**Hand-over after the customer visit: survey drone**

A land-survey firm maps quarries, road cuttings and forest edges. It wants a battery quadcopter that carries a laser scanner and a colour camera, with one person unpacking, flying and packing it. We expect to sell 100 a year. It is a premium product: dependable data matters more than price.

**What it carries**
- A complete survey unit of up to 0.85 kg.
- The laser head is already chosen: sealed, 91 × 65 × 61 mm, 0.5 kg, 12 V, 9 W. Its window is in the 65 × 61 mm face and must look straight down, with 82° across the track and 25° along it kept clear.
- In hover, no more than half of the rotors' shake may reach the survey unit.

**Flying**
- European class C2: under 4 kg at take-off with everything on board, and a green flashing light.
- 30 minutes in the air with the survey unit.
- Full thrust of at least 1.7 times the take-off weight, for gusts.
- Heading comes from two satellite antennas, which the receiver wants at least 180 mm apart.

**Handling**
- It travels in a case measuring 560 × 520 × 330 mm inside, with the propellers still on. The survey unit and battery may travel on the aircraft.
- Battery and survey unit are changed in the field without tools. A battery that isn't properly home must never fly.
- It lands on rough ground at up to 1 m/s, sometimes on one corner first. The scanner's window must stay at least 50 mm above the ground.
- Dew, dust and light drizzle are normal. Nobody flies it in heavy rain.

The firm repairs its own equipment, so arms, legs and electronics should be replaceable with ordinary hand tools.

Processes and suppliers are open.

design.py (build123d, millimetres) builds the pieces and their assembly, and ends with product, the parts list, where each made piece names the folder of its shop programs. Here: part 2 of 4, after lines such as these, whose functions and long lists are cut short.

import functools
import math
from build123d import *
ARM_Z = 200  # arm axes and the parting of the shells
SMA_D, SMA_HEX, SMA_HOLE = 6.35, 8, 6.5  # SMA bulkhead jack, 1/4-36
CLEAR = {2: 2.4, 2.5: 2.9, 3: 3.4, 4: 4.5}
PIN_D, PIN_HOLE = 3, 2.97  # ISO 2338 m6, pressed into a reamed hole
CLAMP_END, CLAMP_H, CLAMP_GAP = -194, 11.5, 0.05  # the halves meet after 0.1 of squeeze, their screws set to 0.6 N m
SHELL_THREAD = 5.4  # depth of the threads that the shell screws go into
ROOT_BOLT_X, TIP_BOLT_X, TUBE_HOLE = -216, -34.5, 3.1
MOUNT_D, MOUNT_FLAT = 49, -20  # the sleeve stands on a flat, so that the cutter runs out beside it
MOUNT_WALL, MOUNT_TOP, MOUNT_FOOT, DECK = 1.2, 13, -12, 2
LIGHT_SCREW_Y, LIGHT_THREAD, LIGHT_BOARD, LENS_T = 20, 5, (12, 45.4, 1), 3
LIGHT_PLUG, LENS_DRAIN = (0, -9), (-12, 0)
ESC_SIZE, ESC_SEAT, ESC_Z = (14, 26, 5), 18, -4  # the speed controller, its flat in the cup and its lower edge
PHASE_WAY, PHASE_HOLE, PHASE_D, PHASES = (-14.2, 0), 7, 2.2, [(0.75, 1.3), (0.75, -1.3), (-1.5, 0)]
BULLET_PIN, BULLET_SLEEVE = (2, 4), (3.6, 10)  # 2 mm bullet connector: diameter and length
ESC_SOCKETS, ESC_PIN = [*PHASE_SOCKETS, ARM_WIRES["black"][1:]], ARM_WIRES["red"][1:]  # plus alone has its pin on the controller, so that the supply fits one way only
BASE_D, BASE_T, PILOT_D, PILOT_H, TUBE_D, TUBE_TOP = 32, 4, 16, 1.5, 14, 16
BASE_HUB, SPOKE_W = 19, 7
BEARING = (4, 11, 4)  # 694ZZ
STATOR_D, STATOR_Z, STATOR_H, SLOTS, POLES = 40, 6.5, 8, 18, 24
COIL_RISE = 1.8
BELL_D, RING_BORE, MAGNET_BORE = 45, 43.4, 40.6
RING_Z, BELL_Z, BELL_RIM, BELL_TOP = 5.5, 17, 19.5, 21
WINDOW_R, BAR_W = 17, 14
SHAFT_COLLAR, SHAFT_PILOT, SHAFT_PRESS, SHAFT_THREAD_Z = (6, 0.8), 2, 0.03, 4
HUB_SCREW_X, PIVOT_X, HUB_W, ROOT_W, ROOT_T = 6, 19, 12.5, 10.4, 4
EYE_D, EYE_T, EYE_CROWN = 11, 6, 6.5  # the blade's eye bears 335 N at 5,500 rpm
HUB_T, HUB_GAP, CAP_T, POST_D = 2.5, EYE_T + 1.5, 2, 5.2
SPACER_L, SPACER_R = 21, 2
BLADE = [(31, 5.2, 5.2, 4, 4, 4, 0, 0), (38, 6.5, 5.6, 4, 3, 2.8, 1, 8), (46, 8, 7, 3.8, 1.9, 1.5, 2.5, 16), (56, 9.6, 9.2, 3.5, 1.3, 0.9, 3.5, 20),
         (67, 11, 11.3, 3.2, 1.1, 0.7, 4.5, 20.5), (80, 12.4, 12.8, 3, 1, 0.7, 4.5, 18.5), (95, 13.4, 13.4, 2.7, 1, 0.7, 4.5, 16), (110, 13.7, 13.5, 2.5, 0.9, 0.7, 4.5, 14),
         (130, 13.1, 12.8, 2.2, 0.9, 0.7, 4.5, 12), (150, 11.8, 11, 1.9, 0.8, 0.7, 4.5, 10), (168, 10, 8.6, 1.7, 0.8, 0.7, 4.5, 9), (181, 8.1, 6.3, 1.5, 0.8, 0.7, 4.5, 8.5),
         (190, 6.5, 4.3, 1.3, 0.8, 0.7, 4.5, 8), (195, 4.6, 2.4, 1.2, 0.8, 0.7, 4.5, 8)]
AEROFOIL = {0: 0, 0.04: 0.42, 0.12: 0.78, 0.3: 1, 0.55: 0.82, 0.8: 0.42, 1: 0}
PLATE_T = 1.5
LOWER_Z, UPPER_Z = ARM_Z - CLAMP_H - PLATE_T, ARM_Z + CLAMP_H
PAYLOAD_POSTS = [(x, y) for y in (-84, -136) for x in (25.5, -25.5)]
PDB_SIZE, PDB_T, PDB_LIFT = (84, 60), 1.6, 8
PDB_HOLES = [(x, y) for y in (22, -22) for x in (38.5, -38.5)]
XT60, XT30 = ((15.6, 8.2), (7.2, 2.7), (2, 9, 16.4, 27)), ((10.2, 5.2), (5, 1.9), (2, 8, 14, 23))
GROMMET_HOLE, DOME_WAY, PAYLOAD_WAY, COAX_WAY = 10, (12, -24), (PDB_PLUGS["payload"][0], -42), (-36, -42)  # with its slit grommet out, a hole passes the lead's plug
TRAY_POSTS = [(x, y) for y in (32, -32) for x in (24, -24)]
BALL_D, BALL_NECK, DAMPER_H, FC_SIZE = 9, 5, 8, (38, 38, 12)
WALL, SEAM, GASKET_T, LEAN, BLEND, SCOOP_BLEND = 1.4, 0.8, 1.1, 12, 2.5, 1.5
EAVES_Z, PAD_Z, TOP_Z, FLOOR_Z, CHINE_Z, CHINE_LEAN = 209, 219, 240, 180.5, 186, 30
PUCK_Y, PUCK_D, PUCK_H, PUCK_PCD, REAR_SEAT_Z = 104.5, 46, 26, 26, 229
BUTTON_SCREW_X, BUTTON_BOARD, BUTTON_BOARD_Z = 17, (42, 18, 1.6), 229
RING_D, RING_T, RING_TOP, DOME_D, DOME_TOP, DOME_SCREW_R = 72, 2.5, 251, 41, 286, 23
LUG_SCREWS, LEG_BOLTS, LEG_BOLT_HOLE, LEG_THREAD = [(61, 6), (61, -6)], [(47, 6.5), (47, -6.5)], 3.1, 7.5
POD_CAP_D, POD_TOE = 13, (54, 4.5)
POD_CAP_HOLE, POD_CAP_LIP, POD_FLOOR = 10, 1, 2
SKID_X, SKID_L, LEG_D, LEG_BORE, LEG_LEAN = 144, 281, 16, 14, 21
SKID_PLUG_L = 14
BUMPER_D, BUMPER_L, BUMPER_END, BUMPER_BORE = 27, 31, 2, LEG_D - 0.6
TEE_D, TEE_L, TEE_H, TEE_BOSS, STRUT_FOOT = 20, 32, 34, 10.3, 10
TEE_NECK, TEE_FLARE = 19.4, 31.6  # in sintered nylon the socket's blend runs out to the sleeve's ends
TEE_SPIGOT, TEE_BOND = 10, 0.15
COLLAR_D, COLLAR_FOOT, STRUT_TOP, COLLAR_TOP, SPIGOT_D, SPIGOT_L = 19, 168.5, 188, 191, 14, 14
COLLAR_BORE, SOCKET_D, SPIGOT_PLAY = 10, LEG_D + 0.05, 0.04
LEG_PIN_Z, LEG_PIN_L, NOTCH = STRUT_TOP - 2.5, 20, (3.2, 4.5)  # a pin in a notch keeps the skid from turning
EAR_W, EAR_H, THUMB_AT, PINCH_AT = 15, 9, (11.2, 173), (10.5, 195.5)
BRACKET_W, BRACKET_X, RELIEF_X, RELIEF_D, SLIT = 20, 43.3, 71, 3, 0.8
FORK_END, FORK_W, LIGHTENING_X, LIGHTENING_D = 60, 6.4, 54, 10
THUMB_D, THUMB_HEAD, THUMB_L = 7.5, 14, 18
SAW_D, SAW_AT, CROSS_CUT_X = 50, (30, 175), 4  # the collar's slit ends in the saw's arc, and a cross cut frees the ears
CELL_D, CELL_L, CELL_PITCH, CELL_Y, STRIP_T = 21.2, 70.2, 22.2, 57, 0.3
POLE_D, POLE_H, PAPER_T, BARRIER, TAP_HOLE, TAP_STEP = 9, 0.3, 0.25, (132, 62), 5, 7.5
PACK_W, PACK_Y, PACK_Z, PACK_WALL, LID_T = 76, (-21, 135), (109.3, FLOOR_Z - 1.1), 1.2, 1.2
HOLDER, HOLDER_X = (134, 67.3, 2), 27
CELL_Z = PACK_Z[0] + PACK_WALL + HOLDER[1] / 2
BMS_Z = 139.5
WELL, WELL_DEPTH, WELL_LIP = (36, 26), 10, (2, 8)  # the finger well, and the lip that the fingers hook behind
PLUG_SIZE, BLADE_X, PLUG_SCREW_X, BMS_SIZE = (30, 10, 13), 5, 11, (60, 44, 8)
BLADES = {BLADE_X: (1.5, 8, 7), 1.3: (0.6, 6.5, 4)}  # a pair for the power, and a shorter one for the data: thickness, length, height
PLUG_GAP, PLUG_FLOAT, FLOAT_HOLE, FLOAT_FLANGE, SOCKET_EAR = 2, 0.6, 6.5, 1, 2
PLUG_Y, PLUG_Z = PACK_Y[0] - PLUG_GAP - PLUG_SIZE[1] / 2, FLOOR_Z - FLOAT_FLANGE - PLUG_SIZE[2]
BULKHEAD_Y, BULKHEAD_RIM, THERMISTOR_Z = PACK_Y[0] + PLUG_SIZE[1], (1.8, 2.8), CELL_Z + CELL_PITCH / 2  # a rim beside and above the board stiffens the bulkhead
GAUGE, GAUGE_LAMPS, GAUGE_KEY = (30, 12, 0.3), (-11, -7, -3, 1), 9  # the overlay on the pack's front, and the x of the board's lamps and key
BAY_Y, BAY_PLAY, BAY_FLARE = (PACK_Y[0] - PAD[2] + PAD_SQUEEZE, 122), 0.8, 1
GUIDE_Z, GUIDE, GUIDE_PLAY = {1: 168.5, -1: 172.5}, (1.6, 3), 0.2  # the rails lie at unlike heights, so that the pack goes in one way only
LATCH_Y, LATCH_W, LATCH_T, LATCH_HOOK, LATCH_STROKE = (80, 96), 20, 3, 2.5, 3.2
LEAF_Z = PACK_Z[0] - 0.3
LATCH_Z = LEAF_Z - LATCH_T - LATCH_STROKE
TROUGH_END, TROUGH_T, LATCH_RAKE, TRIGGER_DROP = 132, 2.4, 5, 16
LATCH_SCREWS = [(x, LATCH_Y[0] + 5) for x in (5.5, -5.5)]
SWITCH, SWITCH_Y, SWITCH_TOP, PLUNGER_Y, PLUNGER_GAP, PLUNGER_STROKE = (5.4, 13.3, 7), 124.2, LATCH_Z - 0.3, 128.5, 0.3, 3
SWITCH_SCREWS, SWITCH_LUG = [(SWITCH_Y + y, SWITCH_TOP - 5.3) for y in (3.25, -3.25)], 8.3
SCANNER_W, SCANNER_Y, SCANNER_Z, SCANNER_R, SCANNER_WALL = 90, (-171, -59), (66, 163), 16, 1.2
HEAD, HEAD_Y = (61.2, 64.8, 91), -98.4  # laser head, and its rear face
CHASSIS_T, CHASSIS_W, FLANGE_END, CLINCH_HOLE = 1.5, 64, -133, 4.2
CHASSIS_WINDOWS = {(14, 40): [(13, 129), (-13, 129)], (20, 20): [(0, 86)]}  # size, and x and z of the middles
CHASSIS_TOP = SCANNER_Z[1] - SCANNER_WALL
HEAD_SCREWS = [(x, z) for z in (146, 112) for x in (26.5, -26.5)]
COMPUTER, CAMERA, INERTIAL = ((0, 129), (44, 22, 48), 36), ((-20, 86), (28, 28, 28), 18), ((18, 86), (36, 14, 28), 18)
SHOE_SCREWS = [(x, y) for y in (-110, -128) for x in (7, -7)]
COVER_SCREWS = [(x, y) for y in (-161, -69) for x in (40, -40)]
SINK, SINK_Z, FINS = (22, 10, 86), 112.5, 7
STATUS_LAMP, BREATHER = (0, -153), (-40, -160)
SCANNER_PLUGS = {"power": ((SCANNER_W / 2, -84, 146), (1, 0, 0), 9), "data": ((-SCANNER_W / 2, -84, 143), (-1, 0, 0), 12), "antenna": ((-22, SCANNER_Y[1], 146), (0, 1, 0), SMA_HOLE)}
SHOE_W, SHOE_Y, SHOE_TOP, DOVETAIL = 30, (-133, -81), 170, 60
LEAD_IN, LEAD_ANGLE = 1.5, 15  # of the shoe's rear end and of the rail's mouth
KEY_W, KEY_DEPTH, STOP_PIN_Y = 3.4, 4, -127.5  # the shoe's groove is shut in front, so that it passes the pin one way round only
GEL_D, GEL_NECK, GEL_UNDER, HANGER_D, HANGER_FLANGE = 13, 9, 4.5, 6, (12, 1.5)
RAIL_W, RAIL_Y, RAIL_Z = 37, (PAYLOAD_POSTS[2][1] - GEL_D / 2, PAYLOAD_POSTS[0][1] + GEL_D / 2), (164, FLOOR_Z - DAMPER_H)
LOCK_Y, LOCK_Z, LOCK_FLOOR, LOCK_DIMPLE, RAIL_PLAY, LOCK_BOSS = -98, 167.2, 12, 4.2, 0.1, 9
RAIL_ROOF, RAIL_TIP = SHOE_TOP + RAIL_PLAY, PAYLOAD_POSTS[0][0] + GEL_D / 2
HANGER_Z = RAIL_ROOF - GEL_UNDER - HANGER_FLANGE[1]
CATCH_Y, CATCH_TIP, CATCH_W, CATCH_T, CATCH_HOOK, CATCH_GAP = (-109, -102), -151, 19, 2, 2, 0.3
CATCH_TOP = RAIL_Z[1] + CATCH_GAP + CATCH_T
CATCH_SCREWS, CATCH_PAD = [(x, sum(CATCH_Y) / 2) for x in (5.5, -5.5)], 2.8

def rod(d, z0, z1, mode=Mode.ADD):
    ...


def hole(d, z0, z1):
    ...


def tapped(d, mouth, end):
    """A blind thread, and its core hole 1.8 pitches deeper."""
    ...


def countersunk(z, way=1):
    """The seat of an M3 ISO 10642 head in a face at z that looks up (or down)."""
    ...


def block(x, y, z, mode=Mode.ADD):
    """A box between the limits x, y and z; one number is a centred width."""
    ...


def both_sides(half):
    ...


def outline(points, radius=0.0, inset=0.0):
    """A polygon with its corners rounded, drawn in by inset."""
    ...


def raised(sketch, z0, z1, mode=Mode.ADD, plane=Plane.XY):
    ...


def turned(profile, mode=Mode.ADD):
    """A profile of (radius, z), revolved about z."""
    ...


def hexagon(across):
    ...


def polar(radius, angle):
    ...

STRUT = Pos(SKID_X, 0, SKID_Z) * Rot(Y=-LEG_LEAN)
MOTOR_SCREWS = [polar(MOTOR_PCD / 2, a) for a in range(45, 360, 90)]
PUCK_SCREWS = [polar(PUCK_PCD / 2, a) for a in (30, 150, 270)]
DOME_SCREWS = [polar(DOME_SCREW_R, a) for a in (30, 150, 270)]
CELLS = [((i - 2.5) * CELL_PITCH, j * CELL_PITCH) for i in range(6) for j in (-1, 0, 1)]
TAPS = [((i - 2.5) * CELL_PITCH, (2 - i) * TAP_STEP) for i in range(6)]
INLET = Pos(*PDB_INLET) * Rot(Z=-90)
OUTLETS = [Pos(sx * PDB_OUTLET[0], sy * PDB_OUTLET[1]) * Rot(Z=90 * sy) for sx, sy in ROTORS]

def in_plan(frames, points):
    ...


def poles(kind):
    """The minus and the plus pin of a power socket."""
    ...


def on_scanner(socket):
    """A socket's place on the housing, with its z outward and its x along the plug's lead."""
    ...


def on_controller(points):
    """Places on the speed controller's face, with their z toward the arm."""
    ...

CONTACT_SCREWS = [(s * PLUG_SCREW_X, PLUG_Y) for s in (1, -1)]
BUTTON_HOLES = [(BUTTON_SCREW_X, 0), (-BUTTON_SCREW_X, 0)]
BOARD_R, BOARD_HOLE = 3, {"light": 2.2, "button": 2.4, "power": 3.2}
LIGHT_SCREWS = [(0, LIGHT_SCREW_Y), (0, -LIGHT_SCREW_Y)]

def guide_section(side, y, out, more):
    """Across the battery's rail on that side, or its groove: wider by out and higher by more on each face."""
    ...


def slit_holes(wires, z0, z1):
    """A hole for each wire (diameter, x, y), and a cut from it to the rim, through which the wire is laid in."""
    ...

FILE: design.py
def lens_profile():
    edge = MOUNT_D / 2
    return [(0, -LENS_T), (edge - 1.5, -LENS_T), (edge, 1.5 - LENS_T), (edge, 0), (16, 0), (16, 1.5 - LENS_T), (0, 1.5 - LENS_T)]


def make_light_lens():
    """Closes the mount from below, presses the light board home and lets dew drain.."""
    with BuildPart() as lens:
        turned(lens_profile())
        with Locations(*LIGHT_SCREWS, LENS_DRAIN):
            hole(CLEAR[2], -LENS_T, 0)
    return lens.part


def make_board(size, holes, d):
    with BuildPart() as board:
        with BuildSketch():
            RectangleRounded(size[0], size[1], BOARD_R)
            with Locations(holes):
                Circle(d / 2, mode=Mode.SUBTRACT)
        extrude(amount=size[2])
    return board.part


def make_light_board():
    return make_board(LIGHT_BOARD, LIGHT_SCREWS, BOARD_HOLE["light"])


def make_button_board():
    return make_board(BUTTON_BOARD, BUTTON_HOLES, BOARD_HOLE["button"])


def make_power_board():
    with BuildPart() as board:
        add(make_board((*PDB_SIZE, PDB_T), PDB_HOLES, BOARD_HOLE["power"]))
        for kind, places in ((XT60, [INLET]), (XT30, OUTLETS)):
            with Locations(in_plan(places, poles(kind))):
                hole(kind[1][1], 0, PDB_T)
    return board.part


def tray_plan():
    with BuildSketch() as plan:
        x, y = (post + 4.5 for post in TRAY_POSTS[0])
        RectangleRounded(2 * x, 2 * y, 4)
        with Locations((0, y), (0, -y)):
            RectangleRounded(36, 2 * y - FC_SIZE[1] - 1, 4, mode=Mode.SUBTRACT)
        Circle(11, mode=Mode.SUBTRACT)
    return plan.sketch


def make_controller_tray():
    with BuildPart() as tray:
        raised(tray_plan(), 0, PLATE_T)
        with Locations(TRAY_POSTS):
            hole(BALL_NECK, 0, PLATE_T)
    return tray.part


# ======== Motor and propeller

def base_profile():
    seat, wide = BEARING[1] / 2 - 0.005, BEARING[2]
    return [(seat + 0.3, -PILOT_H), (PILOT_D / 2 - 0.35, -PILOT_H), (PILOT_D / 2 - 0.05, 0.3 - PILOT_H), (PILOT_D / 2 - 0.05, 0), (BASE_D / 2 - 0.3, 0), (BASE_D / 2, 0.3), (BASE_D / 2, BASE_T - 0.3),
            (BASE_D / 2 - 0.3, BASE_T), (8.5, BASE_T), (8.5, STATOR_Z), (TUBE_D / 2 - 0.02, STATOR_Z), (TUBE_D / 2 - 0.02, TUBE_TOP - 0.3), (TUBE_D / 2 - 0.32, TUBE_TOP), (seat + 0.3, TUBE_TOP),
            (seat, TUBE_TOP - 0.3), (seat, TUBE_TOP - wide), (4.75, TUBE_TOP - wide), (4.75, wide - PILOT_H), (seat, wide - PILOT_H), (seat, 0.3 - PILOT_H)]


def base_cross():
    with BuildSketch() as plan:
        Circle(BASE_HUB / 2)
        for angle in (45, -45):
            Rectangle(BASE_D + 2, SPOKE_W, rotation=angle)
        fillet([v for v in plan.vertices() if math.hypot(v.X, v.Y) < BASE_HUB / 2 + 0.1], 2.1)
    return plan.sketch


def make_motor_base():
    """Carries the stator on its tube and a bearing in each end of it. Air and rain pass between the four arms of its foot.."""
    with BuildPart() as base:
        turned(base_profile())
        raised(base_cross(), -PILOT_H, TUBE_TOP, Mode.INTERSECT)
        with Locations(MOTOR_SCREWS):
            hole(3, 0, BASE_T)
    return base.part


def make_stator_core():
    with BuildPart() as core:
        with BuildSketch(Plane.XY.offset(STATOR_Z)):
            Circle(STATOR_D / 2)
            Circle(STATOR_D / 2 - 1.2, mode=Mode.SUBTRACT)
            with PolarLocations(STATOR_D / 2, SLOTS, 180 / SLOTS):
                Rectangle(4, 1.6, mode=Mode.SUBTRACT)
            with PolarLocations(14, SLOTS):
                Rectangle(10.6, 1.8)
            Circle(9.2)
            Circle(TUBE_D / 2, mode=Mode.SUBTRACT)
        extrude(amount=STATOR_H)
    return core.part


def make_stator_coils():
    """One coil on each tooth, and the ring of their links below."""
    with BuildPart() as coil:
        raised(outline([(9.8, 1.5), (18.4, 2.85), (18.4, -2.85), (9.8, -1.5)]), STATOR_Z - COIL_RISE, STATOR_Z + STATOR_H + COIL_RISE)
        fillet([e for e in coil.edges() if e.length > 8 and abs(e.center().Z - STATOR_Z - STATOR_H / 2) > 1], 1.1)
        block((9, 19), 1.8, (STATOR_Z, STATOR_Z + STATOR_H), Mode.SUBTRACT)
    with BuildPart() as coils:
        with PolarLocations(0, SLOTS):
            add(coil.part)
        rod(22, STATOR_Z - COIL_RISE + 0.3, STATOR_Z - 0.4)
        hole(20, 0, TUBE_TOP)
    return coils.part


def make_magnets():
    """Twenty-four arc magnets on a thin carrier."""
    with BuildPart() as magnets:
        with BuildSketch(Plane.XY.offset(STATOR_Z)):
            Circle(RING_BORE / 2 - 0.03)
            Circle(MAGNET_BORE / 2, mode=Mode.SUBTRACT)
            with PolarLocations(MAGNET_BORE / 2, POLES):
                Rectangle(2.2, 0.9, mode=Mode.SUBTRACT)
        extrude(amount=STATOR_H)
    return magnets.part


def make_flux_ring():
    with BuildPart() as ring:
        rod(BELL_D, RING_Z, TUBE_TOP)
        hole(RING_BORE, RING_Z, TUBE_TOP)
    return ring.part


def bell_profile():
    edge, spigot, foot, bore = BELL_D / 2, RING_BORE / 2 - 0.03, STATOR_Z + STATOR_H, BEARING[0] / 2
    return [(bore, BELL_Z), (spigot - 1.2, BELL_Z), (spigot - 1.2, foot), (spigot - 0.3, foot), (spigot, foot + 0.3), (spigot, TUBE_TOP), (edge, TUBE_TOP), (edge, BELL_RIM - 1.8), (edge - 1.8, BELL_RIM),
            (WINDOW_R, BELL_RIM), (13, BELL_TOP), (SHAFT_COLLAR[0] / 2 + 0.25, BELL_TOP), (SHAFT_COLLAR[0] / 2 + 0.25, BELL_TOP - SHAFT_COLLAR[1]), (bore, BELL_TOP - SHAFT_COLLAR[1])]


def bell_windows():
    with BuildSketch() as plan:
        Circle(WINDOW_R)
        Rectangle(BELL_D, BAR_W, mode=Mode.SUBTRACT)
        fillet(plan.vertices(), 1.6)
    return plan.sketch


def make_motor_bell():
    """A rim with one cross bar; the propeller's hub lies along the bar. With its magnets in, it is balanced to G6.3 with putty inside the rim."""
    with BuildPart() as bell:
        turned(bell_profile())
        raised(bell_windows(), BELL_Z, BELL_TOP, Mode.SUBTRACT)
        with Locations((HUB_SCREW_X, 0), (-HUB_SCREW_X, 0)):
            hole(3, BELL_Z, BELL_TOP)
    return bell.part


def shaft_profile():
    r, collar, seat, top = BEARING[0] / 2, SHAFT_COLLAR[0] / 2, BELL_TOP - SHAFT_COLLAR[1], BELL_TOP + SHAFT_PILOT
    return [(0, -PILOT_H), (r - 0.2, -PILOT_H), (r, 0.2 - PILOT_H), (r, BELL_Z), (r + SHAFT_PRESS / 2, BELL_Z + 0.3), (r + SHAFT_PRESS / 2, seat), (collar, seat), (collar, BELL_TOP),
            (r - 0.03, BELL_TOP), (r - 0.03, top), (0, top)]


def make_motor_shaft():
    """Pressed into the bell up to its collar, which takes the thrust."""
    with BuildPart() as shaft:
        turned(shaft_profile())
        tapped(2.5, -PILOT_H, SHAFT_THREAD_Z)
    return shaft.part


def hub_plan():
    with BuildSketch() as plan:
        add(outline([(-PIVOT_X, ROOT_W / 2), (-10, HUB_W / 2), (10, HUB_W / 2), (PIVOT_X, ROOT_W / 2), (PIVOT_X, -ROOT_W / 2), (10, -HUB_W / 2), (-10, -HUB_W / 2), (-PIVOT_X, -ROOT_W / 2)]))
        with Locations((PIVOT_X, 0), (-PIVOT_X, 0)):
            Circle(ROOT_W / 2)
    return plan.sketch


def make_propeller_hub():
    """The lower plate, with a post for each blade and the block between them that stops their folding."""
    with BuildPart() as hub:
        raised(hub_plan(), 0, HUB_T)
        with BuildSketch(Plane.XY.offset(HUB_T)):
            RectangleRounded(SPACER_L, HUB_W, SPACER_R)
            with Locations((PIVOT_X, 0), (-PIVOT_X, 0)):
                Circle(POST_D / 2)
        extrude(amount=HUB_GAP)
        with Locations((PIVOT_X, 0), (-PIVOT_X, 0)):
            hole(3, 0, HUB_T + HUB_GAP)
        with Locations((HUB_SCREW_X, 0), (-HUB_SCREW_X, 0)):
            hole(CLEAR[3], 0, HUB_T + HUB_GAP)
        hole(BEARING[0], 0, HUB_T + HUB_GAP)
    return hub.part


def make_hub_cap():
    with BuildPart() as cap:
        raised(hub_plan(), 0, CAP_T)
        with Locations([(s * x, 0) for s in (1, -1) for x in (PIVOT_X, HUB_SCREW_X)]):
            hole(CLEAR[3], 0, CAP_T)
    return cap.part


def blade_line(row, turn, skin):
    """Along the chord: the back (skin 1), the mean line (0) or the face (-1). The leading edge lies toward -y on a clockwise blade."""
    radius, lead, trail, thick, nose, tail, camber, angle = row
    points = []
    for c, swell in AEROFOIL.items():
        across, edge = lead - c * (lead + trail), nose + c * (tail - nose)
        mean = across * math.tan(math.radians(angle)) + 4 * c * (1 - c) * camber / 100 * (lead + trail)
        points.append(Vector(radius - PIVOT_X, -turn * across, mean + skin * (edge + swell * (thick - edge)) / 2))
    return points


def blade_section(row, turn):
    """A cambered aerofoil with a round nose, and at its tail the least land that the mould fills."""
    back, mean, face = (blade_line(row, turn, skin) for skin in (1, 0, -1))
    nose = Vector(0, turn * (0.02 if row is BLADE[0] else 0.35), 0)
    back[0], face[0] = back[0] + nose, face[0] + nose
    spline = lambda points: Edge.make_spline(points, parameters=list(AEROFOIL))
    return Face(Wire([spline(back), Edge.make_line(back[-1], face[-1]), spline(face), Edge.make_spline([face[0], mean[0], back[0]])]))


def make_blade(turn):
    """About its pivot; blades are paired to 0.02 g."""
    with BuildPart() as blade:
        loft([blade_section(row, turn) for row in BLADE])
        block((0, BLADE[0][0] - PIVOT_X), ROOT_W, ROOT_T)
        with BuildSketch():
            with Locations(((EYE_D / 2 - EYE_CROWN) / 2, 0)):
                SlotOverall(EYE_D / 2 + EYE_CROWN, EYE_D)
        extrude(amount=EYE_T / 2, both=True)
        hole(POST_D + 0.2, -EYE_T, EYE_T)
    return blade.part


# ======== Landing gear

def on_strut(x, z):
    """A point of the leg's plane, seen from the aircraft's middle."""
    p = (STRUT * Pos(x, 0, z)).position
    return p.X, p.Z


def bracket_side():
    """The bracket's underside is square to the strut, and its outer face runs along it."""
    low, slope = ARM_Z - CLAMP_H, math.tan(math.radians(LEG_LEAN))
    x, z = on_strut(PINCH_AT[0] + 4, COLLAR_TOP)
    return [(BRACKET_X, low), (x - (z - low) / slope, low), (x, z), (x - (UPPER_Z - z) * slope, UPPER_Z), (BRACKET_X, UPPER_Z)]


def make_leg_bracket():
    """Screwed between the frame plates, well in from their edges; its slit end pinches the collar's spigot."""
    low = ARM_Z - CLAMP_H
    with BuildPart() as bracket:
        raised(outline(bracket_side()), -BRACKET_W / 2, BRACKET_W / 2, plane=Plane.XZ)
        with Locations(STRUT):
            hole(SPIGOT_D, COLLAR_TOP - 1, COLLAR_TOP + SPIGOT_L + 0.5)
            with Locations((0, 0, COLLAR_TOP)):
                Cone(SPIGOT_D / 2 + 0.3, SPIGOT_D / 2, 0.3, align=(Align.CENTER, Align.CENTER, Align.MIN), mode=Mode.SUBTRACT)
            with Locations(Pos(PINCH_AT[0], 0, PINCH_AT[1]) * Rot(X=90)):
                hole(CLEAR[4], -BRACKET_W, BRACKET_W)
        block((RELIEF_X, 100), SLIT, (low - 1, UPPER_Z), Mode.SUBTRACT)
        with Locations((RELIEF_X, 0)):
            hole(RELIEF_D, ARM_Z, UPPER_Z)
        with Locations(LEG_BOLTS):
            tapped(3, UPPER_Z, UPPER_Z - LEG_THREAD)
            tapped(3, low, low + LEG_THREAD)
        with Locations(LUG_SCREWS):
            tapped(3, UPPER_Z, UPPER_Z - SHELL_THREAD)
            tapped(3, low, low + SHELL_THREAD)
        raised(fork_slot(), low, UPPER_Z, Mode.SUBTRACT)
        with Locations(Pos(LIGHTENING_X, 0, ARM_Z) * Rot(X=90)):
            hole(LIGHTENING_D, -BRACKET_W, BRACKET_W)
    return bracket.part


def fork_slot():
    """Takes weight out between the bracket's bolts.."""
    with BuildSketch() as plan:
        with Locations((BRACKET_X + 4, 0)):
            SlotOverall(2 * (FORK_END - BRACKET_X - 4), FORK_W)
    return plan.sketch


def collar_plan():
    with BuildSketch() as plan:
        with Locations((THUMB_AT[0] - 4, 0)):
            RectangleRounded(16, EAR_W, 1)
        Circle(COLLAR_D / 2 + 0.25)
        fillet([v for v in plan.vertices() if 1 < v.X < COLLAR_D / 2], 2.1)
    return plan.sketch


def make_leg_collar():
    """A socket that is slit from end to end and cut across behind its ears: 30 N of the thumb screw draw it shut on the strut."""
    with BuildPart() as collar:
        raised(collar_plan(), COLLAR_FOOT, COLLAR_FOOT + EAR_H)
        rod(COLLAR_D, COLLAR_FOOT, COLLAR_TOP)
        rod(SPIGOT_D - SPIGOT_PLAY, COLLAR_TOP, COLLAR_TOP + SPIGOT_L)
        chamfer(collar.edges().group_by(Axis.Z)[-1], 0.4)
        hole(SOCKET_D, COLLAR_FOOT, STRUT_TOP)
        hole(COLLAR_BORE, STRUT_TOP, COLLAR_TOP + SPIGOT_L)
        with Locations((0, 0, COLLAR_FOOT)):
            Cone(SOCKET_D / 2 + 0.4, SOCKET_D / 2, 0.4, align=(Align.CENTER, Align.CENTER, Align.MIN), mode=Mode.SUBTRACT)
        with BuildSketch(Plane.XZ):
            with Locations((SAW_AT[0], SAW_AT[1] - 5)):
                SlotCenterToCenter(10, SAW_D, rotation=90)
        extrude(amount=SLIT / 2, both=True, mode=Mode.SUBTRACT)
        block((CROSS_CUT_X, COLLAR_D), 2 * COLLAR_D, (COLLAR_FOOT + EAR_H, COLLAR_FOOT + EAR_H + SLIT), Mode.SUBTRACT)
        with Locations(Pos(THUMB_AT[0], 0, THUMB_AT[1]) * Rot(X=-90)):
            hole(CLEAR[4], 0, EAR_W)
            hole(4, -EAR_W, 0)
        with Locations(Pos(Z=LEG_PIN_Z) * Rot(X=90)):
            hole(PIN_HOLE, -COLLAR_D, COLLAR_D)
    return collar.part


def thumb_profile():
    r = THUMB_D / 2
    return [(0, -THUMB_L), (1.5, -THUMB_L), (2, 0.5 - THUMB_L), (2, 0), (r - 0.4, 0), (r, 0.4), (r, THUMB_HEAD), (0, THUMB_HEAD)]


def make_thumb_screw():
    """M4, with a long knurled head."""
    with BuildPart() as screw:
        turned(thumb_profile())
    return screw.part


def make_strut():
    with BuildPart() as tube:
        rod(LEG_D, STRUT_FOOT, STRUT_TOP)
        hole(LEG_BORE, STRUT_FOOT, STRUT_TOP)
        block(NOTCH[0], LEG_D + 2, (STRUT_TOP - NOTCH[1], STRUT_TOP), Mode.SUBTRACT)
    return tube.part


def make_skid():
    with BuildPart() as tube:
        with Locations(Rot(X=90)):
            rod(LEG_D, -SKID_L / 2, SKID_L / 2)
            hole(LEG_BORE, -SKID_L / 2, SKID_L / 2)
        with Locations(Rot(Y=90)):
            hole(TUBE_HOLE, -LEG_D, LEG_D)
    return tube.part


def make_skid_plug():
    """Bonded in, it keeps the skid round under the tee's bolt."""
    with BuildPart() as plug:
        with Locations(Rot(X=90)):
            rod(LEG_BORE - 0.4, -SKID_PLUG_L / 2, SKID_PLUG_L / 2)
        chamfer(plug.edges().filter_by(GeomType.CIRCLE), 0.4)
        block(LEG_BORE, (SKID_PLUG_L / 2 - 2, SKID_PLUG_L / 2), 1.6, Mode.SUBTRACT)
        with Locations(Rot(Y=90)):
            hole(CLEAR[3], -LEG_D, LEG_D)
    return plug.part


def make_tee():
    """Bonded to strut and skid. The socket flares out along the skid, and a spigot stands inside the strut: a landing on one bumper at 1 m/s, 150 N, gives 22 MPa."""
    bore = LEG_D + 2 * TEE_BOND
    with BuildPart() as tee:
        for z, length in ((0, TEE_FLARE), (STRUT_FOOT, TEE_FLARE), (TEE_H, TEE_NECK)):
            with BuildSketch(Plane.XY.offset(z)):
                Ellipse(length / 2, TEE_NECK / 2, rotation=90)
        loft(ruled=True)
        with Locations(Rot(X=90)):
            rod(TEE_D, -TEE_L / 2, TEE_L / 2)
        raised(outline([(LEG_D / 2, 3.3), (TEE_BOSS + 1.2, 3.3), (TEE_BOSS + 1.2, 8), (LEG_D / 2 + 1, TEE_H - 4)]), -1, 1, plane=Plane.XZ)
        with Locations(Rot(Y=90)):
            rod(7.5, -TEE_BOSS, TEE_BOSS)
            hole(CLEAR[3], -TEE_D, TEE_D)
        with Locations(Rot(X=90)):
            hole(bore, -TEE_L, TEE_L)
        hole(bore, STRUT_FOOT, TEE_H)
        with Locations((0, 0, TEE_H)):
            Cone(bore / 2, bore / 2 + 0.4, 0.4, align=(Align.CENTER, Align.CENTER, Align.MAX), mode=Mode.SUBTRACT)
        spigot, top = LEG_BORE / 2 - TEE_BOND, STRUT_FOOT + TEE_SPIGOT
        turned([(0, STRUT_FOOT), (spigot, STRUT_FOOT), (spigot, top - 0.8), (spigot - 0.8, top), (0, top)])
    return tee.part


def bumper_profile():
    """From the closed end, which lies at z = BUMPER_END beyond the skid."""
    big, top, foot = BUMPER_D / 2, BUMPER_END, BUMPER_END - BUMPER_L
    return [(0, top), (10.5, top), (12, top - 5.5), (10, top - 5.5), (10, top - 11.5), (big - 0.8, top - 11.5), (big, top - 12.5), (big, top - 18.5), (big - 0.8, top - 19.5), (10, top - 19.5),
            (10, foot + 5.5), (12, foot + 5.5), (10.5, foot), (0, foot)]


def make_bumper():
    with BuildPart() as bumper:
        turned(bumper_profile())
        hole(BUMPER_BORE, BUMPER_END - BUMPER_L, 0)
    return bumper.part



def pack_plan(inset):
    half = PACK_W / 2
    return outline(both_sides([(half - 8, PACK_Y[1]), (half, PACK_Y[1] - 7), (half, PACK_Y[0])]), 0, inset)


def latch_face(z):
    """Where hook and pack meet at that height; it is raked, so that the pads' push draws the hook in."""
    return PACK_Y[1] - (z - PACK_Z[0]) * math.tan(math.radians(LATCH_RAKE)), z

def make_battery_case():
    floor, top, (front, rear) = PACK_Z[0] + PACK_WALL, PACK_Z[1] - LID_T, PACK_Y
    well = (CELL_Z - WELL[1] / 2, CELL_Z + WELL[1] / 2)
    with BuildPart() as case:
        raised(pack_plan(0), PACK_Z[0], top)
        chamfer(case.faces().sort_by(Axis.Y)[0].edges().sort_by(Axis.Z)[:3], 0.8)
        for side in GUIDE_Z:
            loft([guide_section(side, front + 1, -1.2, -0.8), guide_section(side, front + 6, 0, 0), guide_section(side, BAY_Y[1], 0, 0)], ruled=True)
        raised(pack_plan(PACK_WALL), floor, top, Mode.SUBTRACT)
        # a finger well in the rear face, with a lip to pull by, and the hook's seat
        block(WELL[0] + 2 * PACK_WALL, (rear - WELL_DEPTH - PACK_WALL, rear), (well[0] - PACK_WALL, well[1] + WELL_LIP[1] + PACK_WALL))
        block(WELL[0], (rear - WELL_DEPTH, rear), well, Mode.SUBTRACT)
        block(WELL[0], (rear - WELL_DEPTH, rear - WELL_LIP[0]), (well[1], well[1] + WELL_LIP[1]), Mode.SUBTRACT)
        seat = PACK_Z[0] + LATCH_HOOK + 0.4
        raised(outline([latch_face(PACK_Z[0]), latch_face(seat), (rear, seat)]), -LATCH_W / 2 - 1, LATCH_W / 2 + 1, Mode.SUBTRACT, Plane.YZ)
        # stops for the cell holders, a notch into which the socket drops, and holes for the gauge's lamps and key
        with Locations([(x, CELL_Y + s * (HOLDER[0] / 2 + 0.8)) for s in (1, -1) for x in (HOLDER_X, -HOLDER_X)]):
            block(6, 1.2, (floor, floor + 5))
        block(PLUG_SIZE[0] + 0.3, (front, front + 2), (PLUG_Z, top), Mode.SUBTRACT)
        for x, d in (*[(x, 2.5) for x in GAUGE_LAMPS], (GAUGE_KEY, 7)):
            with Locations(Pos(x, front, BMS_Z) * Rot(X=-90)):
                hole(d, 0, PACK_WALL)
    return case.part


def make_battery_bulkhead():
    """Bonded to the cell holders' front edges, it carries board and socket: the pack is wired and tried on the bench, and goes into its case as one. It takes the socket's push, and the case's wall the pull."""
    face, front, top, wide = BULKHEAD_Y, PACK_Y[0] + PACK_WALL + 0.4, PACK_Z[1] - LID_T - 0.2, BMS_SIZE[0] + 2 * BULKHEAD_RIM[0] + 0.4
    cradle, shelf, foot = PLUG_SIZE[0] + 2 * SOCKET_EAR + 0.4, PLUG_Z - 1.5, BMS_Z - BMS_SIZE[1] / 2
    with BuildPart() as bulkhead:
        block(wide, (face - BULKHEAD_RIM[1], face + WALL), (foot, top))
        block(BMS_SIZE[0] + 0.4, (front, face), (foot, BMS_Z + BMS_SIZE[1] / 2 + 0.2), Mode.SUBTRACT)
        block(wide, (face - 4, face), (shelf, top))
        block(wide, (front, face), (shelf, PLUG_Z))
        block(cradle, (front, face), (PLUG_Z, top), Mode.SUBTRACT)
        # an open notch for the socket's leads, a window behind the board, and a groove for each holder
        block(2 * BLADE_X + 6, (front, face - 4), (shelf, PLUG_Z), Mode.SUBTRACT)
        window = outline(both_sides([(HOLDER_X - 9, THERMISTOR_Z + 2), (HOLDER_X - 9, foot + 6)]), 3)
        raised(window, -face - WALL, -face, Mode.SUBTRACT, Plane.XZ)
        with Locations((HOLDER_X, 0), (-HOLDER_X, 0)):
            block(HOLDER[2] + 0.4, (CELL_Y - HOLDER[0] / 2, face + WALL), (PACK_Z[0], top), Mode.SUBTRACT)
    return bulkhead.part


def make_gauge_overlay():
    """Seals the holes of the lamps; the pip behind its key reaches the board's switch."""
    with BuildPart() as overlay:
        with BuildSketch():
            RectangleRounded(GAUGE[0], GAUGE[1], 2)
        extrude(amount=-GAUGE[2])
        with Locations((GAUGE_KEY, 0)):
            rod(3, 0, BULKHEAD_Y - BMS_SIZE[2] - PACK_Y[0] - 0.2)
    return overlay.part


def make_battery_lid():
    top = PACK_Z[1] - LID_T
    with BuildPart() as lid:
        raised(pack_plan(PACK_WALL + 0.3) - pack_plan(PACK_WALL + 1.3), top - 2, top)
        block(PLUG_SIZE[0] + 2 * (SOCKET_EAR + WALL) + 1, (PACK_Y[0], PACK_Y[0] + 5), (top - 2, top), Mode.SUBTRACT)
        block(PACK_W, (CELL_Y - HOLDER[0] / 2 - 0.5, CELL_Y + HOLDER[0] / 2 + 0.5), (top - 2, top), Mode.SUBTRACT)
        raised(pack_plan(0), top, PACK_Z[1])
        chamfer(lid.faces().sort_by(Axis.Y)[0].edges().sort_by(Axis.Z)[1:], 0.8)
    return lid.part


def make_cell_holder():
    with BuildPart() as holder:
        with BuildSketch():
            RectangleRounded(HOLDER[0], HOLDER[1], 3)
            with Locations(CELLS):
                Circle(CELL_D / 2 + 0.1, mode=Mode.SUBTRACT)
        extrude(amount=HOLDER[2])
    return holder.part


def strip_plan(groups):
    """A bus plate over one or two groups of three cells, lightened between their welds."""
    with BuildSketch() as plan:
        RectangleRounded((groups - 1) * CELL_PITCH + 10, 2 * CELL_PITCH + 10, 3)
        if groups > 1:
            with GridLocations(1, CELL_PITCH, 1, 2):
                RectangleRounded(12, 12, 3, mode=Mode.SUBTRACT)
    return plan.sketch


def make_bus_plate(groups):
    with BuildPart() as plate:
        raised(strip_plan(groups), 0, STRIP_T)
    return plate.part


def make_barrier():
    """Fish paper between the bus plates and the leads that run past them; each lead reaches its plate through a hole."""
    with BuildPart() as sheet:
        with BuildSketch():
            RectangleRounded(*BARRIER, 3)
            with Locations(TAPS):
                Circle(TAP_HOLE / 2, mode=Mode.SUBTRACT)
        extrude(amount=PAPER_T)
    return sheet.part


def make_cell():
    """Its plus pole stands proud of the can's rim."""
    with BuildPart() as cell:
        rod(CELL_D, -CELL_L / 2, CELL_L / 2 - POLE_H)
        chamfer(cell.edges().filter_by(GeomType.CIRCLE), 0.6)
        rod(POLE_D, 0, CELL_L / 2)
    return cell.part


def make_battery_socket():
    """Its two ears lie behind the case's front wall."""
    high = PACK_Z[1] - LID_T - PLUG_Z - 0.2
    with BuildPart() as socket:
        block(PLUG_SIZE[0], (0, PLUG_SIZE[1]), (0, high))
        block(PLUG_SIZE[0] + 2 * SOCKET_EAR, (PACK_WALL + 0.1, 4), (0, high))
        for x, (thick, length, height) in BLADES.items():
            with Locations([(s * x, 0, PLUG_SIZE[2] / 2) for s in (1, -1)]):
                block(thick + 0.1, (0, length), height + 0.4, Mode.SUBTRACT)
        with Locations([Pos(x, 0, PLUG_SIZE[2] / 2) * Rot(X=-90) for x, _ in CONTACT_SCREWS]):
            hole(3.1, 0, PLUG_SIZE[1])
            Cone(2.1, 1.55, 0.6, align=(Align.CENTER, Align.CENTER, Align.MIN), mode=Mode.SUBTRACT)
    return socket.part


def make_battery_contacts():
    """It floats on two grommets, and its tapered pins bring it into line before the blades enter."""
    face = PLUG_SIZE[1] / 2
    with BuildPart() as plug:
        block(PLUG_SIZE[0], PLUG_SIZE[1], (0, PLUG_SIZE[2]))
        for x, (thick, length, height) in BLADES.items():
            blade = outline(both_sides([(thick / 2, 0), (thick / 2, length - 1), (thick / 5, length)]))
            for s in (1, -1):
                raised(Pos(s * x, face) * blade, (PLUG_SIZE[2] - height) / 2, (PLUG_SIZE[2] + height) / 2)
        with Locations([Pos(x, face, PLUG_SIZE[2] / 2) * Rot(X=-90) for x, _ in CONTACT_SCREWS]):
            rod(3, 0, 8.5)
            with Locations((0, 0, 9.3)):
                Cone(1.5, 0.6, 1.6)
        with Locations([(x, 0) for x, _ in CONTACT_SCREWS]):
            hole(3, PLUG_SIZE[2] - 6, PLUG_SIZE[2])
    return plug.part


def make_battery_latch():
    """A leaf close under the battery, so that the battery's weight pulls along it. The hook's ramp lets the battery in."""
    back, under, hook = PACK_Y[1], LEAF_Z - LATCH_T, PACK_Z[0] + LATCH_HOOK
    web, ledge = TROUGH_END + 1.2, under - TRIGGER_DROP
    side = [(LATCH_Y[0], LATCH_Z), (LATCH_Y[1] - 1.5, LATCH_Z), (LATCH_Y[1] - 1.5, under - 1.5), (LATCH_Y[1], under), (web, under),
            (web, ledge - 2.4), (back + 11, ledge - 2.4), (back + 11, ledge + 1), (back + 9.5, ledge), (web + 2.6, ledge), (web + 2.6, under),
            (back + 8, under), (back + 8, under + 2), (back + 7, under + 2), (back + 1, hook), latch_face(hook), latch_face(LEAF_Z), (LATCH_Y[0], LEAF_Z)]
    with BuildPart() as latch:
        raised(outline(side), -LATCH_W / 2, LATCH_W / 2, plane=Plane.YZ)
        with Locations(LATCH_SCREWS):
            hole(4, LATCH_Z, LATCH_Z + 5.2)
    return latch.part


def make_latch_switch():
    """Screwed by its side to a lug under the trough."""
    with BuildPart() as switch:
        with Locations((0, SWITCH_Y)):
            block(SWITCH[0], SWITCH[1], (SWITCH_TOP - SWITCH[2], SWITCH_TOP))
        with Locations((0, PLUNGER_Y)):
            hole(2.1, SWITCH_TOP - 0.8 - PLUNGER_STROKE, SWITCH_TOP)
        with Locations([Pos(0, y, z) * Rot(Y=90) for y, z in SWITCH_SCREWS]):
            hole(CLEAR[2], -SWITCH[0], SWITCH[0])
    return switch.part


def make_switch_plunger():
    with BuildPart() as plunger:
        rod(2, SWITCH_TOP - 0.8, LEAF_Z - LATCH_T - PLUNGER_GAP)
        fillet(plunger.edges().group_by(Axis.Z)[-1], 0.8)
    return plunger.part


# ======== Scanner and quick mount

def scanner_plan(inset):
    return outline(both_sides([(SCANNER_W / 2, SCANNER_Y[1]), (SCANNER_W / 2, SCANNER_Y[0])]), SCANNER_R - inset, inset)


def make_scanner_housing():
    foot = SCANNER_Z[0] + SCANNER_WALL
    with BuildPart() as housing:
        raised(scanner_plan(0), foot, SCANNER_Z[1])
        fillet(housing.edges().group_by(Axis.Z)[-1], 1.2)
        raised(scanner_plan(SCANNER_WALL), foot, CHASSIS_TOP, Mode.SUBTRACT)
        with Locations(COVER_SCREWS):
            rod(6.4, foot, foot + 9)
            hole(1.7, foot, foot + 9)
        with Locations(SHOE_SCREWS):
            hole(CLEAR[3], CHASSIS_TOP, SCANNER_Z[1])
        with Locations(STATUS_LAMP, BREATHER):
            hole(3.2, CHASSIS_TOP, SCANNER_Z[1])
        # the heat sink's slot is open below, so that the sensors come out with it
        block(SINK[0] + 0.8, (SCANNER_Y[0], SCANNER_Y[0] + 3), (foot, SINK_Z + SINK[2] / 2 + 0.4), Mode.SUBTRACT)
        # sockets, and cooling slots in the sides
        for socket, (_, _, d) in SCANNER_PLUGS.items():
            with Locations(on_scanner(socket)):
                hole(d, -3, 1)
        with BuildSketch(Plane.YZ):
            with Locations((HEAD_Y + 13, SINK_Z)):
                with GridLocations(1, 6, 1, 7):
                    SlotOverall(20, 2.4)
        extrude(amount=SCANNER_W, both=True, mode=Mode.SUBTRACT)
    return housing.part


def make_scanner_cover():
    """The underside, with the windows of laser and camera.."""
    top = SCANNER_Z[0] + SCANNER_WALL
    (x, _), size, _ = CAMERA
    with BuildPart() as cover:
        raised(scanner_plan(0), SCANNER_Z[0], top)
        raised(scanner_plan(SCANNER_WALL + 0.3) - scanner_plan(SCANNER_WALL + 1.3), top, top + 2)
        with Locations(COVER_SCREWS):
            hole(8, top, top + 2)
            hole(2.5, SCANNER_Z[0], top)
        with Locations((0, HEAD_Y - HEAD[1] / 2)):
            hole(53, SCANNER_Z[0], top)
        with Locations((x, HEAD_Y + CHASSIS_T + size[1] / 2)):
            hole(19, SCANNER_Z[0], top)
    return cover.part


def unit_screws(unit):
    (x, z), _, spacing = unit
    return [(x, z + s * spacing / 2) for s in (1, -1)]


CHASSIS_FOOT = SCANNER_Z[0] + 5
UNIT_SCREWS = [p for unit in (COMPUTER, CAMERA, INERTIAL) for p in unit_screws(unit)]


def chassis_windows():
    """Take weight out between the sensors' screws; the sketch's y is the chassis' z."""
    with BuildSketch() as plan:
        for size, places in CHASSIS_WINDOWS.items():
            with Locations(places):
                RectangleRounded(*size, 3)
    return plan.sketch


def make_scanner_chassis():
    """One stiff angle that keeps laser, camera and inertial unit in line.."""
    t = CHASSIS_T
    with BuildPart() as chassis:
        with BuildSketch(Plane.YZ) as side:
            add(outline([(HEAD_Y, CHASSIS_FOOT), (HEAD_Y + t, CHASSIS_FOOT), (HEAD_Y + t, CHASSIS_TOP), (FLANGE_END, CHASSIS_TOP), (FLANGE_END, CHASSIS_TOP - t), (HEAD_Y, CHASSIS_TOP - t)]))
            fillet([v for v in side.vertices() if abs(v.X - HEAD_Y) < 0.01 and v.Y > CHASSIS_FOOT + 1], t)
            fillet([v for v in side.vertices() if abs(v.X - HEAD_Y - t) < 0.01 and v.Y > CHASSIS_FOOT + 1], 2 * t)
        extrude(amount=CHASSIS_W / 2, both=True)
        raised(chassis_windows(), -HEAD_Y - t, -HEAD_Y, Mode.SUBTRACT, Plane.XZ)
        with Locations(SHOE_SCREWS):
            hole(CLINCH_HOLE, CHASSIS_TOP - t, CHASSIS_TOP)
        with Locations([Pos(x, HEAD_Y, z) * Rot(X=90) for x, z in HEAD_SCREWS + UNIT_SCREWS]):
            hole(CLEAR[3], -t, 0)
    return chassis.part


def make_laser_head():
    """Sealed, with its window down. Its back is relieved between two tapped strips."""
    foot = SCANNER_Z[0] + SCANNER_WALL
    with BuildPart() as head:
        block(HEAD[0], (HEAD_Y - HEAD[1], HEAD_Y), (foot, foot + HEAD[2] - 2))
        fillet(head.faces().sort_by(Axis.Y)[0].edges().filter_by(Axis.Z), 5)
        block(46, (HEAD_Y - 2.2, HEAD_Y), (foot, SCANNER_Z[1]), Mode.SUBTRACT)
        with Locations((0, HEAD_Y - HEAD[1] / 2)):
            rod(52, foot - 2, foot)
            hole(47, foot - 2, foot - 1)
        with Locations([Pos(x, HEAD_Y, z) * Rot(X=90) for x, z in HEAD_SCREWS]):
            hole(3, 0, 6)
    return head.part


def make_scanner_unit(unit):
    """A cased unit on the chassis' back; the camera's lens looks down."""
    (x, z), size, _ = unit
    back = HEAD_Y + CHASSIS_T
    with BuildPart() as case:
        with Locations((x, back + size[1] / 2, z)):
            Box(*size)
        chamfer(case.faces().sort_by(Axis.Y)[-1].edges(), 1.5)
        with Locations([Pos(sx, back, sz) * Rot(X=90) for sx, sz in unit_screws(unit)]):
            hole(3, -6, 0)
        if unit is CAMERA:
            with Locations((x, back + size[1] / 2)):
                rod(18, SCANNER_Z[0], z - size[2] / 2)
                hole(14, SCANNER_Z[0], SCANNER_Z[0] + 1)
    return case.part


def make_heat_sink():
    wide, deep, high = SINK
    with BuildPart() as sink:
        block(wide, (-2, 0), high)
        with GridLocations((wide - 1.2) / (FINS - 1), 1, FINS, 1):
            block(1.2, (-deep, 0), high)
    return sink.part


def dovetail(gap):
    """The shoe's section, or with a gap the rail's groove."""
    top, slope = SHOE_W / 2 + gap, 1 / math.tan(math.radians(DOVETAIL))
    return [(top, SHOE_TOP), (top - (SHOE_TOP - SCANNER_Z[1]) * slope, SCANNER_Z[1])]


def shoe_pocket():
    with BuildSketch() as plan:
        with Locations((0, -95)):
            RectangleRounded(15, 18, 3.5)
    return plan.sketch


def shoe_groove():
    with BuildSketch() as plan:
        with Locations((0, SHOE_Y[1] - 10)):
            SlotOverall(2 * (SHOE_Y[1] - 10 - STOP_PIN_Y) + PIN_D, KEY_W, rotation=90)
    return plan.sketch


LEAD_RUN = LEAD_IN / math.tan(math.radians(LEAD_ANGLE))


def lead_in_at(side, gap, y):
    """The place on a flank's upper edge where it turns aside; the lead-in runs along this place's y."""
    return Pos(side * (SHOE_W / 2 + gap), y) * Rot(Z=side * LEAD_ANGLE)


def beside_flank(side, out):
    """A prism along y that lies against a flank whose upper edge is at x = 0: outside of it (out 1) or inside (-1)."""
    (top, high), (foot, low) = dovetail(0)
    with BuildPart() as prism:
        section = [(0, high), (foot - top, low), (6 * out, low), (6 * out, high)]
        raised(outline([(side * x, z) for x, z in section]), -12, 12, plane=Plane.XZ)
    return prism.part


def make_payload_shoe():
    """The dovetail on the scanner, tapered at its rear end."""
    rear = SHOE_Y[1]
    with BuildPart() as shoe:
        raised(outline(both_sides(dovetail(0))), -rear, -SHOE_Y[0], plane=Plane.XZ)
        block(SHOE_W - 1, 400, (SCANNER_Z[1], SHOE_TOP), Mode.INTERSECT)
        add([lead_in_at(side, 0, rear - LEAD_RUN) * beside_flank(side, 1) for side in (1, -1)], mode=Mode.SUBTRACT)
        raised(outline([(rear - LEAD_IN, SHOE_TOP), (rear, SHOE_TOP), (rear, SHOE_TOP - LEAD_IN)]), -SHOE_W, SHOE_W, Mode.SUBTRACT, Plane.YZ)
        raised(shoe_pocket(), SCANNER_Z[1], SHOE_TOP, Mode.SUBTRACT)
        raised(shoe_groove(), SHOE_TOP - KEY_DEPTH, SHOE_TOP, Mode.SUBTRACT)
        with Locations(SHOE_SCREWS):
            hole(CLEAR[3], SCANNER_Z[1], SHOE_TOP)
            countersunk(SHOE_TOP)
        with Locations(Pos(0, LOCK_Y, LOCK_Z) * Rot(Y=-90)):
            hole(LOCK_DIMPLE, LOCK_FLOOR, SHOE_W)
    return shoe.part


def rail_plan(ears):
    """The rail's body with the boss of the lock screw on the right and, above the groove, an ear at each corner."""
    half, tip, (front, rear), boss = RAIL_W / 2, RAIL_TIP, RAIL_Y, (LOCK_Y - LOCK_BOSS / 2, LOCK_Y + LOCK_BOSS / 2)
    if not ears:
        return outline([(half, rear), (half, front), (-half, front), (-half, boss[0]), (-tip, boss[0]), (-tip, boss[1]), (-half, boss[1]), (-half, rear)], 3.1)
    nose = both_sides([(half, front + GEL_D), (tip, front + GEL_D), (tip, front)])
    return outline([(tip, rear), (tip, rear - GEL_D), (half, rear - GEL_D), *nose, (-half, boss[0]), (-tip, boss[0]), (-tip, rear)], 3.1)


def rail_windows():
    """One takes weight out; the catch's hook reaches through the other."""
    with BuildSketch() as plan:
        with Locations((0, -91)):
            RectangleRounded(22, 16, 4)
        with Locations((0, SHOE_Y[0] - 2.7)):
            RectangleRounded(CATCH_W + 5, 6.6, 2.1)
    return plan.sketch


def make_payload_rail():
    """Its ears lie on four gel dampers."""
    with BuildPart() as rail:
        raised(rail_plan(True), RAIL_ROOF, RAIL_Z[1])
        raised(rail_plan(False), RAIL_Z[0], RAIL_Z[1])
        groove = outline(both_sides([(x, z + RAIL_PLAY) for x, z in dovetail(RAIL_PLAY)]))
        raised(groove, -RAIL_Y[1], -RAIL_Y[0], Mode.SUBTRACT, Plane.XZ)
        add([Pos(Z=RAIL_PLAY) * lead_in_at(side, RAIL_PLAY, RAIL_Y[0] + LEAD_RUN) * beside_flank(side, -1) for side in (1, -1)], mode=Mode.SUBTRACT)
        raised(rail_windows(), SHOE_TOP, RAIL_Z[1], Mode.SUBTRACT)
        with Locations(PAYLOAD_POSTS):
            hole(GEL_NECK, RAIL_ROOF, RAIL_Z[1])
        with Locations(CATCH_SCREWS):
            hole(2, RAIL_ROOF, RAIL_Z[1])
        with Locations((0, STOP_PIN_Y)):
            hole(PIN_HOLE, RAIL_ROOF, RAIL_Z[1])
        with Locations(Pos(0, LOCK_Y, LOCK_Z) * Rot(Y=-90)):
            hole(4, 0, RAIL_TIP)
    return rail.part


def make_payload_catch():
    """A leaf on the rail's back. Its hook drops in front of the shoe as that comes home."""
    seat, under, face, hook = RAIL_Z[1], CATCH_TOP - CATCH_T, SHOE_Y[0] - CATCH_GAP, SHOE_TOP - CATCH_HOOK
    side = [(CATCH_Y[1], seat), (CATCH_Y[1], seat + CATCH_PAD), (CATCH_Y[0], seat + CATCH_PAD), (CATCH_Y[0] - 2, CATCH_TOP), (CATCH_TIP, CATCH_TOP), (CATCH_TIP, under + 1), (CATCH_TIP + 2, under),
            (face - 4.8, under), (face - 4.8, hook + 3), (face - 1, hook), (face, hook), (face, under), (CATCH_Y[0], under), (CATCH_Y[0], seat)]
    with BuildPart() as catch:
        raised(outline(side), -CATCH_W / 2, CATCH_W / 2, plane=Plane.YZ)
        with Locations(CATCH_SCREWS):
            hole(CLEAR[2], seat, seat + CATCH_PAD)
    return catch.part


def hanger_profile():
    r, (flange, thick), top = HANGER_D / 2, HANGER_FLANGE, LOWER_Z - HANGER_Z
    return [(0, top), (r - 0.4, top), (r, top - 0.4), (r, thick), (flange / 2, thick), (flange / 2, 0), (0, 0)]


def make_payload_hanger():
    """Screwed up against the frame, through a damper that lies on its flange. The flange is wider than the rail's hole, so that the scanner hangs on metal if the gel fails.."""
    with BuildPart() as hanger:
        turned(hanger_profile())
        hole(CLEAR[3], 0, LOWER_Z - HANGER_Z)
        countersunk(0, -1)
    return hanger.part


# ======== Bought parts, to their sizes

def key_socket(across, top, depth):
    raised(hexagon(across), top - depth, top, Mode.SUBTRACT)


def make_screw(kind, d, length):
    """ISO 4762 cap, ISO 7380 button, ISO 10642 countersunk or tapping screw; the shank points to -z."""
    head, high, key = {("ISO4762", 2): (3.8, 2, 1.5), ("ISO4762", 3): (5.5, 3, 2.5), ("ISO4762", 4): (7, 4, 3), ("ISO7380", 2.5): (4.7, 1.4, 1.5), ("ISO7380", 3): (5.7, 1.65, 2),
                       ("ISO10642", 3): (6.7, 1.86, 2), ("TAPPING", 2.2): (4.2, 1.8, 1.5)}[kind, d]
    r, tip = head / 2, (0.8 * d, 0.2) if kind == "TAPPING" else (0.12 * d, 0.38 * d)
    crown = {"ISO4762": [(d / 2, 0), (r, 0), (r, 0.9 * high), (0.9 * r, high), (0, high)],
             "ISO7380": [(d / 2, 0), (r, 0), (r, 0.15 * high), (0.9 * r, 0.42 * high), (0.7 * r, 0.75 * high), (0.45 * r, high), (0, high)],
             "ISO10642": [(d / 2, -high), (r, 0), (0, 0)],
             "TAPPING": [(d / 2, 0), (r, 0), (r, 0.58 * high), (0.66 * r, high), (0, high)]}[kind]
    with BuildPart() as screw:
        turned([(0, -length), (tip[1], -length), (d / 2, tip[0] - length), *crown])
        key_socket(key, crown[-1][1], 0.6 * high)
    return screw.part


def make_lock_nut(d):
    across, body, high = {3: (5.5, 2.4, 4), 4: (7, 3.2, 5)}[d]
    with BuildPart() as nut:
        raised(hexagon(across), 0, body)
        rod(0.94 * across, body, high)
        hole(d, 0, high)
    return nut.part


def make_ring(bore, outside, z0, z1):
    """Washers, inserts and bearing rings."""
    with BuildPart() as ring:
        rod(outside, z0, z1)
        hole(bore, z0, z1)
    return ring.part


def make_pin(d, length):
    with BuildPart() as pin:
        rod(d, 0, length)
        chamfer(pin.edges().filter_by(GeomType.CIRCLE), 0.3)
    return pin.part


def make_stepped(*steps, bore=None):
    """A round unit of (diameter, from, to) steps: dampers, press nuts, sockets, lamps."""
    with BuildPart() as unit:
        for step in steps:
            rod(*step)
        if bore:
            hole(*bore)
    return unit.part


def make_wall_grommet(bore, d=GROMMET_HOLE):
    """Slit, so that it goes round a lead that has its plugs; it stands on the wall's lower face."""
    return make_stepped((d + 2.5, -1.2, 0), (d, 0, WALL), (d + 2.5, WALL, WALL + 1.2), bore=(bore, -1.2, WALL + 1.2))


def make_spacer(across, d, length):
    """A hexagon that is tapped through: spacers and thin nuts."""
    with BuildPart() as spacer:
        raised(hexagon(across), 0, length)
        hole(d, 0, length)
    return spacer.part


def make_phase_grommet():
    with BuildPart() as grommet:
        add(make_stepped((PHASE_HOLE + 1.6, -1, 0), (PHASE_HOLE, 0, DECK), (PHASE_HOLE + 1.6, DECK, DECK + 1)))
        slit_holes([(PHASE_D, *p) for p in PHASES], -1, DECK + 1)
    return grommet.part


def make_speed_controller():
    """Potted, with its connectors on the face that looks into the cup; about the motor's axis."""
    face = ESC_SEAT - ESC_SIZE[2]
    with BuildPart() as controller:
        block((face, ESC_SEAT), ESC_SIZE[1], (ESC_Z, ESC_Z + ESC_SIZE[0]))
        chamfer(controller.faces().sort_by(Axis.X)[0].edges(), 0.8)
        with Locations(on_controller(ESC_SOCKETS)):
            hole(BULLET_PIN[0], -BULLET_PIN[1], 0)
        with Locations(on_controller([ESC_PIN])):
            rod(BULLET_PIN[0], 0, BULLET_PIN[1])
    return controller.part


def make_bullet(male):
    """In its insulating sleeve; it stands on the controller's face."""
    (d, length), sleeve = BULLET_PIN, (BULLET_SLEEVE[0], 0, BULLET_SLEEVE[1])
    return make_stepped(sleeve, (d, -length, 0)) if male else make_stepped(sleeve, bore=(d, 0, length))


def make_damper_ball():
    """Hollow, with a neck and a head that snap into the sheet at each end."""
    neck, head, ball, middle = BALL_NECK / 2, BALL_NECK / 2 + 1.2, BALL_D / 2, DAMPER_H / 2
    half = [(neck - 1, middle + PLATE_T + 1.4), (neck + 0.3, middle + PLATE_T + 1.4), (head, middle + PLATE_T), (neck, middle + PLATE_T), (neck, middle), (head, middle), (ball, 1.5)]
    inside = [(neck - 1, middle - 0.8), (head - 0.6, middle - 0.8), (ball - 0.8, 1.3)]
    with BuildPart() as damper:
        turned([(r, middle + z) for r, z in (*half, *[(r, -z) for r, z in (*reversed(half), *inside)], *reversed(inside))])
    return damper.part


def make_gel_damper():
    """The rail's ear lies in its groove and presses the lower half; the upper half is squeezed against the belly."""
    ear, top = RAIL_Z[1] - RAIL_ROOF, FLOOR_Z - RAIL_ROOF + 0.5
    return make_stepped((GEL_D, -GEL_UNDER, 0), (GEL_NECK, 0, ear), (GEL_D - 1, ear, top), bore=(HANGER_D, -GEL_UNDER, top))


def make_shoulder_screw():
    """M3, with a shoulder 4 x 3."""
    with BuildPart() as screw:
        add(make_stepped((3, -4, 0), (4, 0, 3), (7, 3, 5)))
        key_socket(2, 5, 1.5)
    return screw.part


def make_power_plug(kind, on_board):
    """The board's or the lead's half; two cut corners key it. An XT60 has its shroud on the board, an XT30 on the lead."""
    (wide, high), (_, pin_hole), (back, start, end, tail) = kind
    corner = high / 3
    section = lambda inset: outline([(-wide / 2, 0), (wide / 2 - corner, 0), (wide / 2, corner), (wide / 2, high - corner), (wide / 2 - corner, high), (-wide / 2, high)], 0, inset)
    with BuildPart() as half:
        raised(section(0), *((back, start) if on_board else (end, tail)), plane=Plane.YZ)
        raised(section(0) - section(0.8) if on_board == (kind is XT60) else section(0.79), start, end, plane=Plane.YZ)
        if on_board:
            with Locations(poles(kind)):
                rod(pin_hole - 0.1, -PDB_T - 0.8, high / 2)
                block((-pin_hole / 2, back), pin_hole, ((high - pin_hole) / 2, (high + pin_hole) / 2))
    return half.part


def make_elbow_plug(d, flange, inside, out, tail):
    """A panel socket with its right-angle plug in it; the lead leaves along x."""
    with BuildPart() as plug:
        rod(d, -inside, out + d / 2 + 0.5)
        rod(flange, 0, 1.5)
        with Locations(Pos(Z=out) * Rot(Y=90)):
            rod(d - 2, 0, tail)
    return plug.part


def make_antenna_jack():
    """A right-angle SMA bulkhead jack; it stands on its hexagon."""
    with BuildPart() as jack:
        raised(hexagon(SMA_HEX), 0, 2.5)
        rod(5, 2.5, 8)
        rod(SMA_D, -11, 0)
    return jack.part


def make_pod_cap():
    """Its bead snaps in behind the lip of its hole."""
    with BuildPart() as cap:
        rod(POD_CAP_D, 0, 1.6)
        fillet(cap.edges().group_by(Axis.Z)[-1], 1.2)
        rod(POD_CAP_HOLE, -POD_CAP_LIP, 0)
        rod(POD_CAP_HOLE + 1.2, -POD_CAP_LIP - 0.8, -POD_CAP_LIP)
    return cap.part


def make_puck():
    with BuildPart() as puck:
        turned([(0, 0), (PUCK_D / 2, 0), (PUCK_D / 2, 3), (PUCK_D / 2 - 2, PUCK_H), (0, PUCK_H)])
        fillet(puck.edges().group_by(Axis.Z)[-1], 1.5)
        rod(6.4, -4, 0)  # SMA
        with Locations(PUCK_SCREWS):
            hole(2.5, 0, 6)
    return puck.part


def make_dome():
    """A helix antenna under a radome with eight facets on top."""
    high = DOME_TOP - RING_TOP
    with BuildPart() as dome:
        turned([(0, 0), (DOME_D / 2, 0), (DOME_D / 2, 6), (DOME_D / 2 - 2, high), (0, high)])
        fillet(dome.edges().group_by(Axis.Z)[-1], 9)
        for angle in range(0, 360, 45):
            split(bisect_by=Plane((*polar(6, angle), high), z_dir=(*polar(0.35, angle), 1)), keep=Keep.BOTTOM)
        with Locations(DOME_SCREWS):
            rod(5.6, 0, 1)
            hole(2.4, 0, 1)
    return dome.part
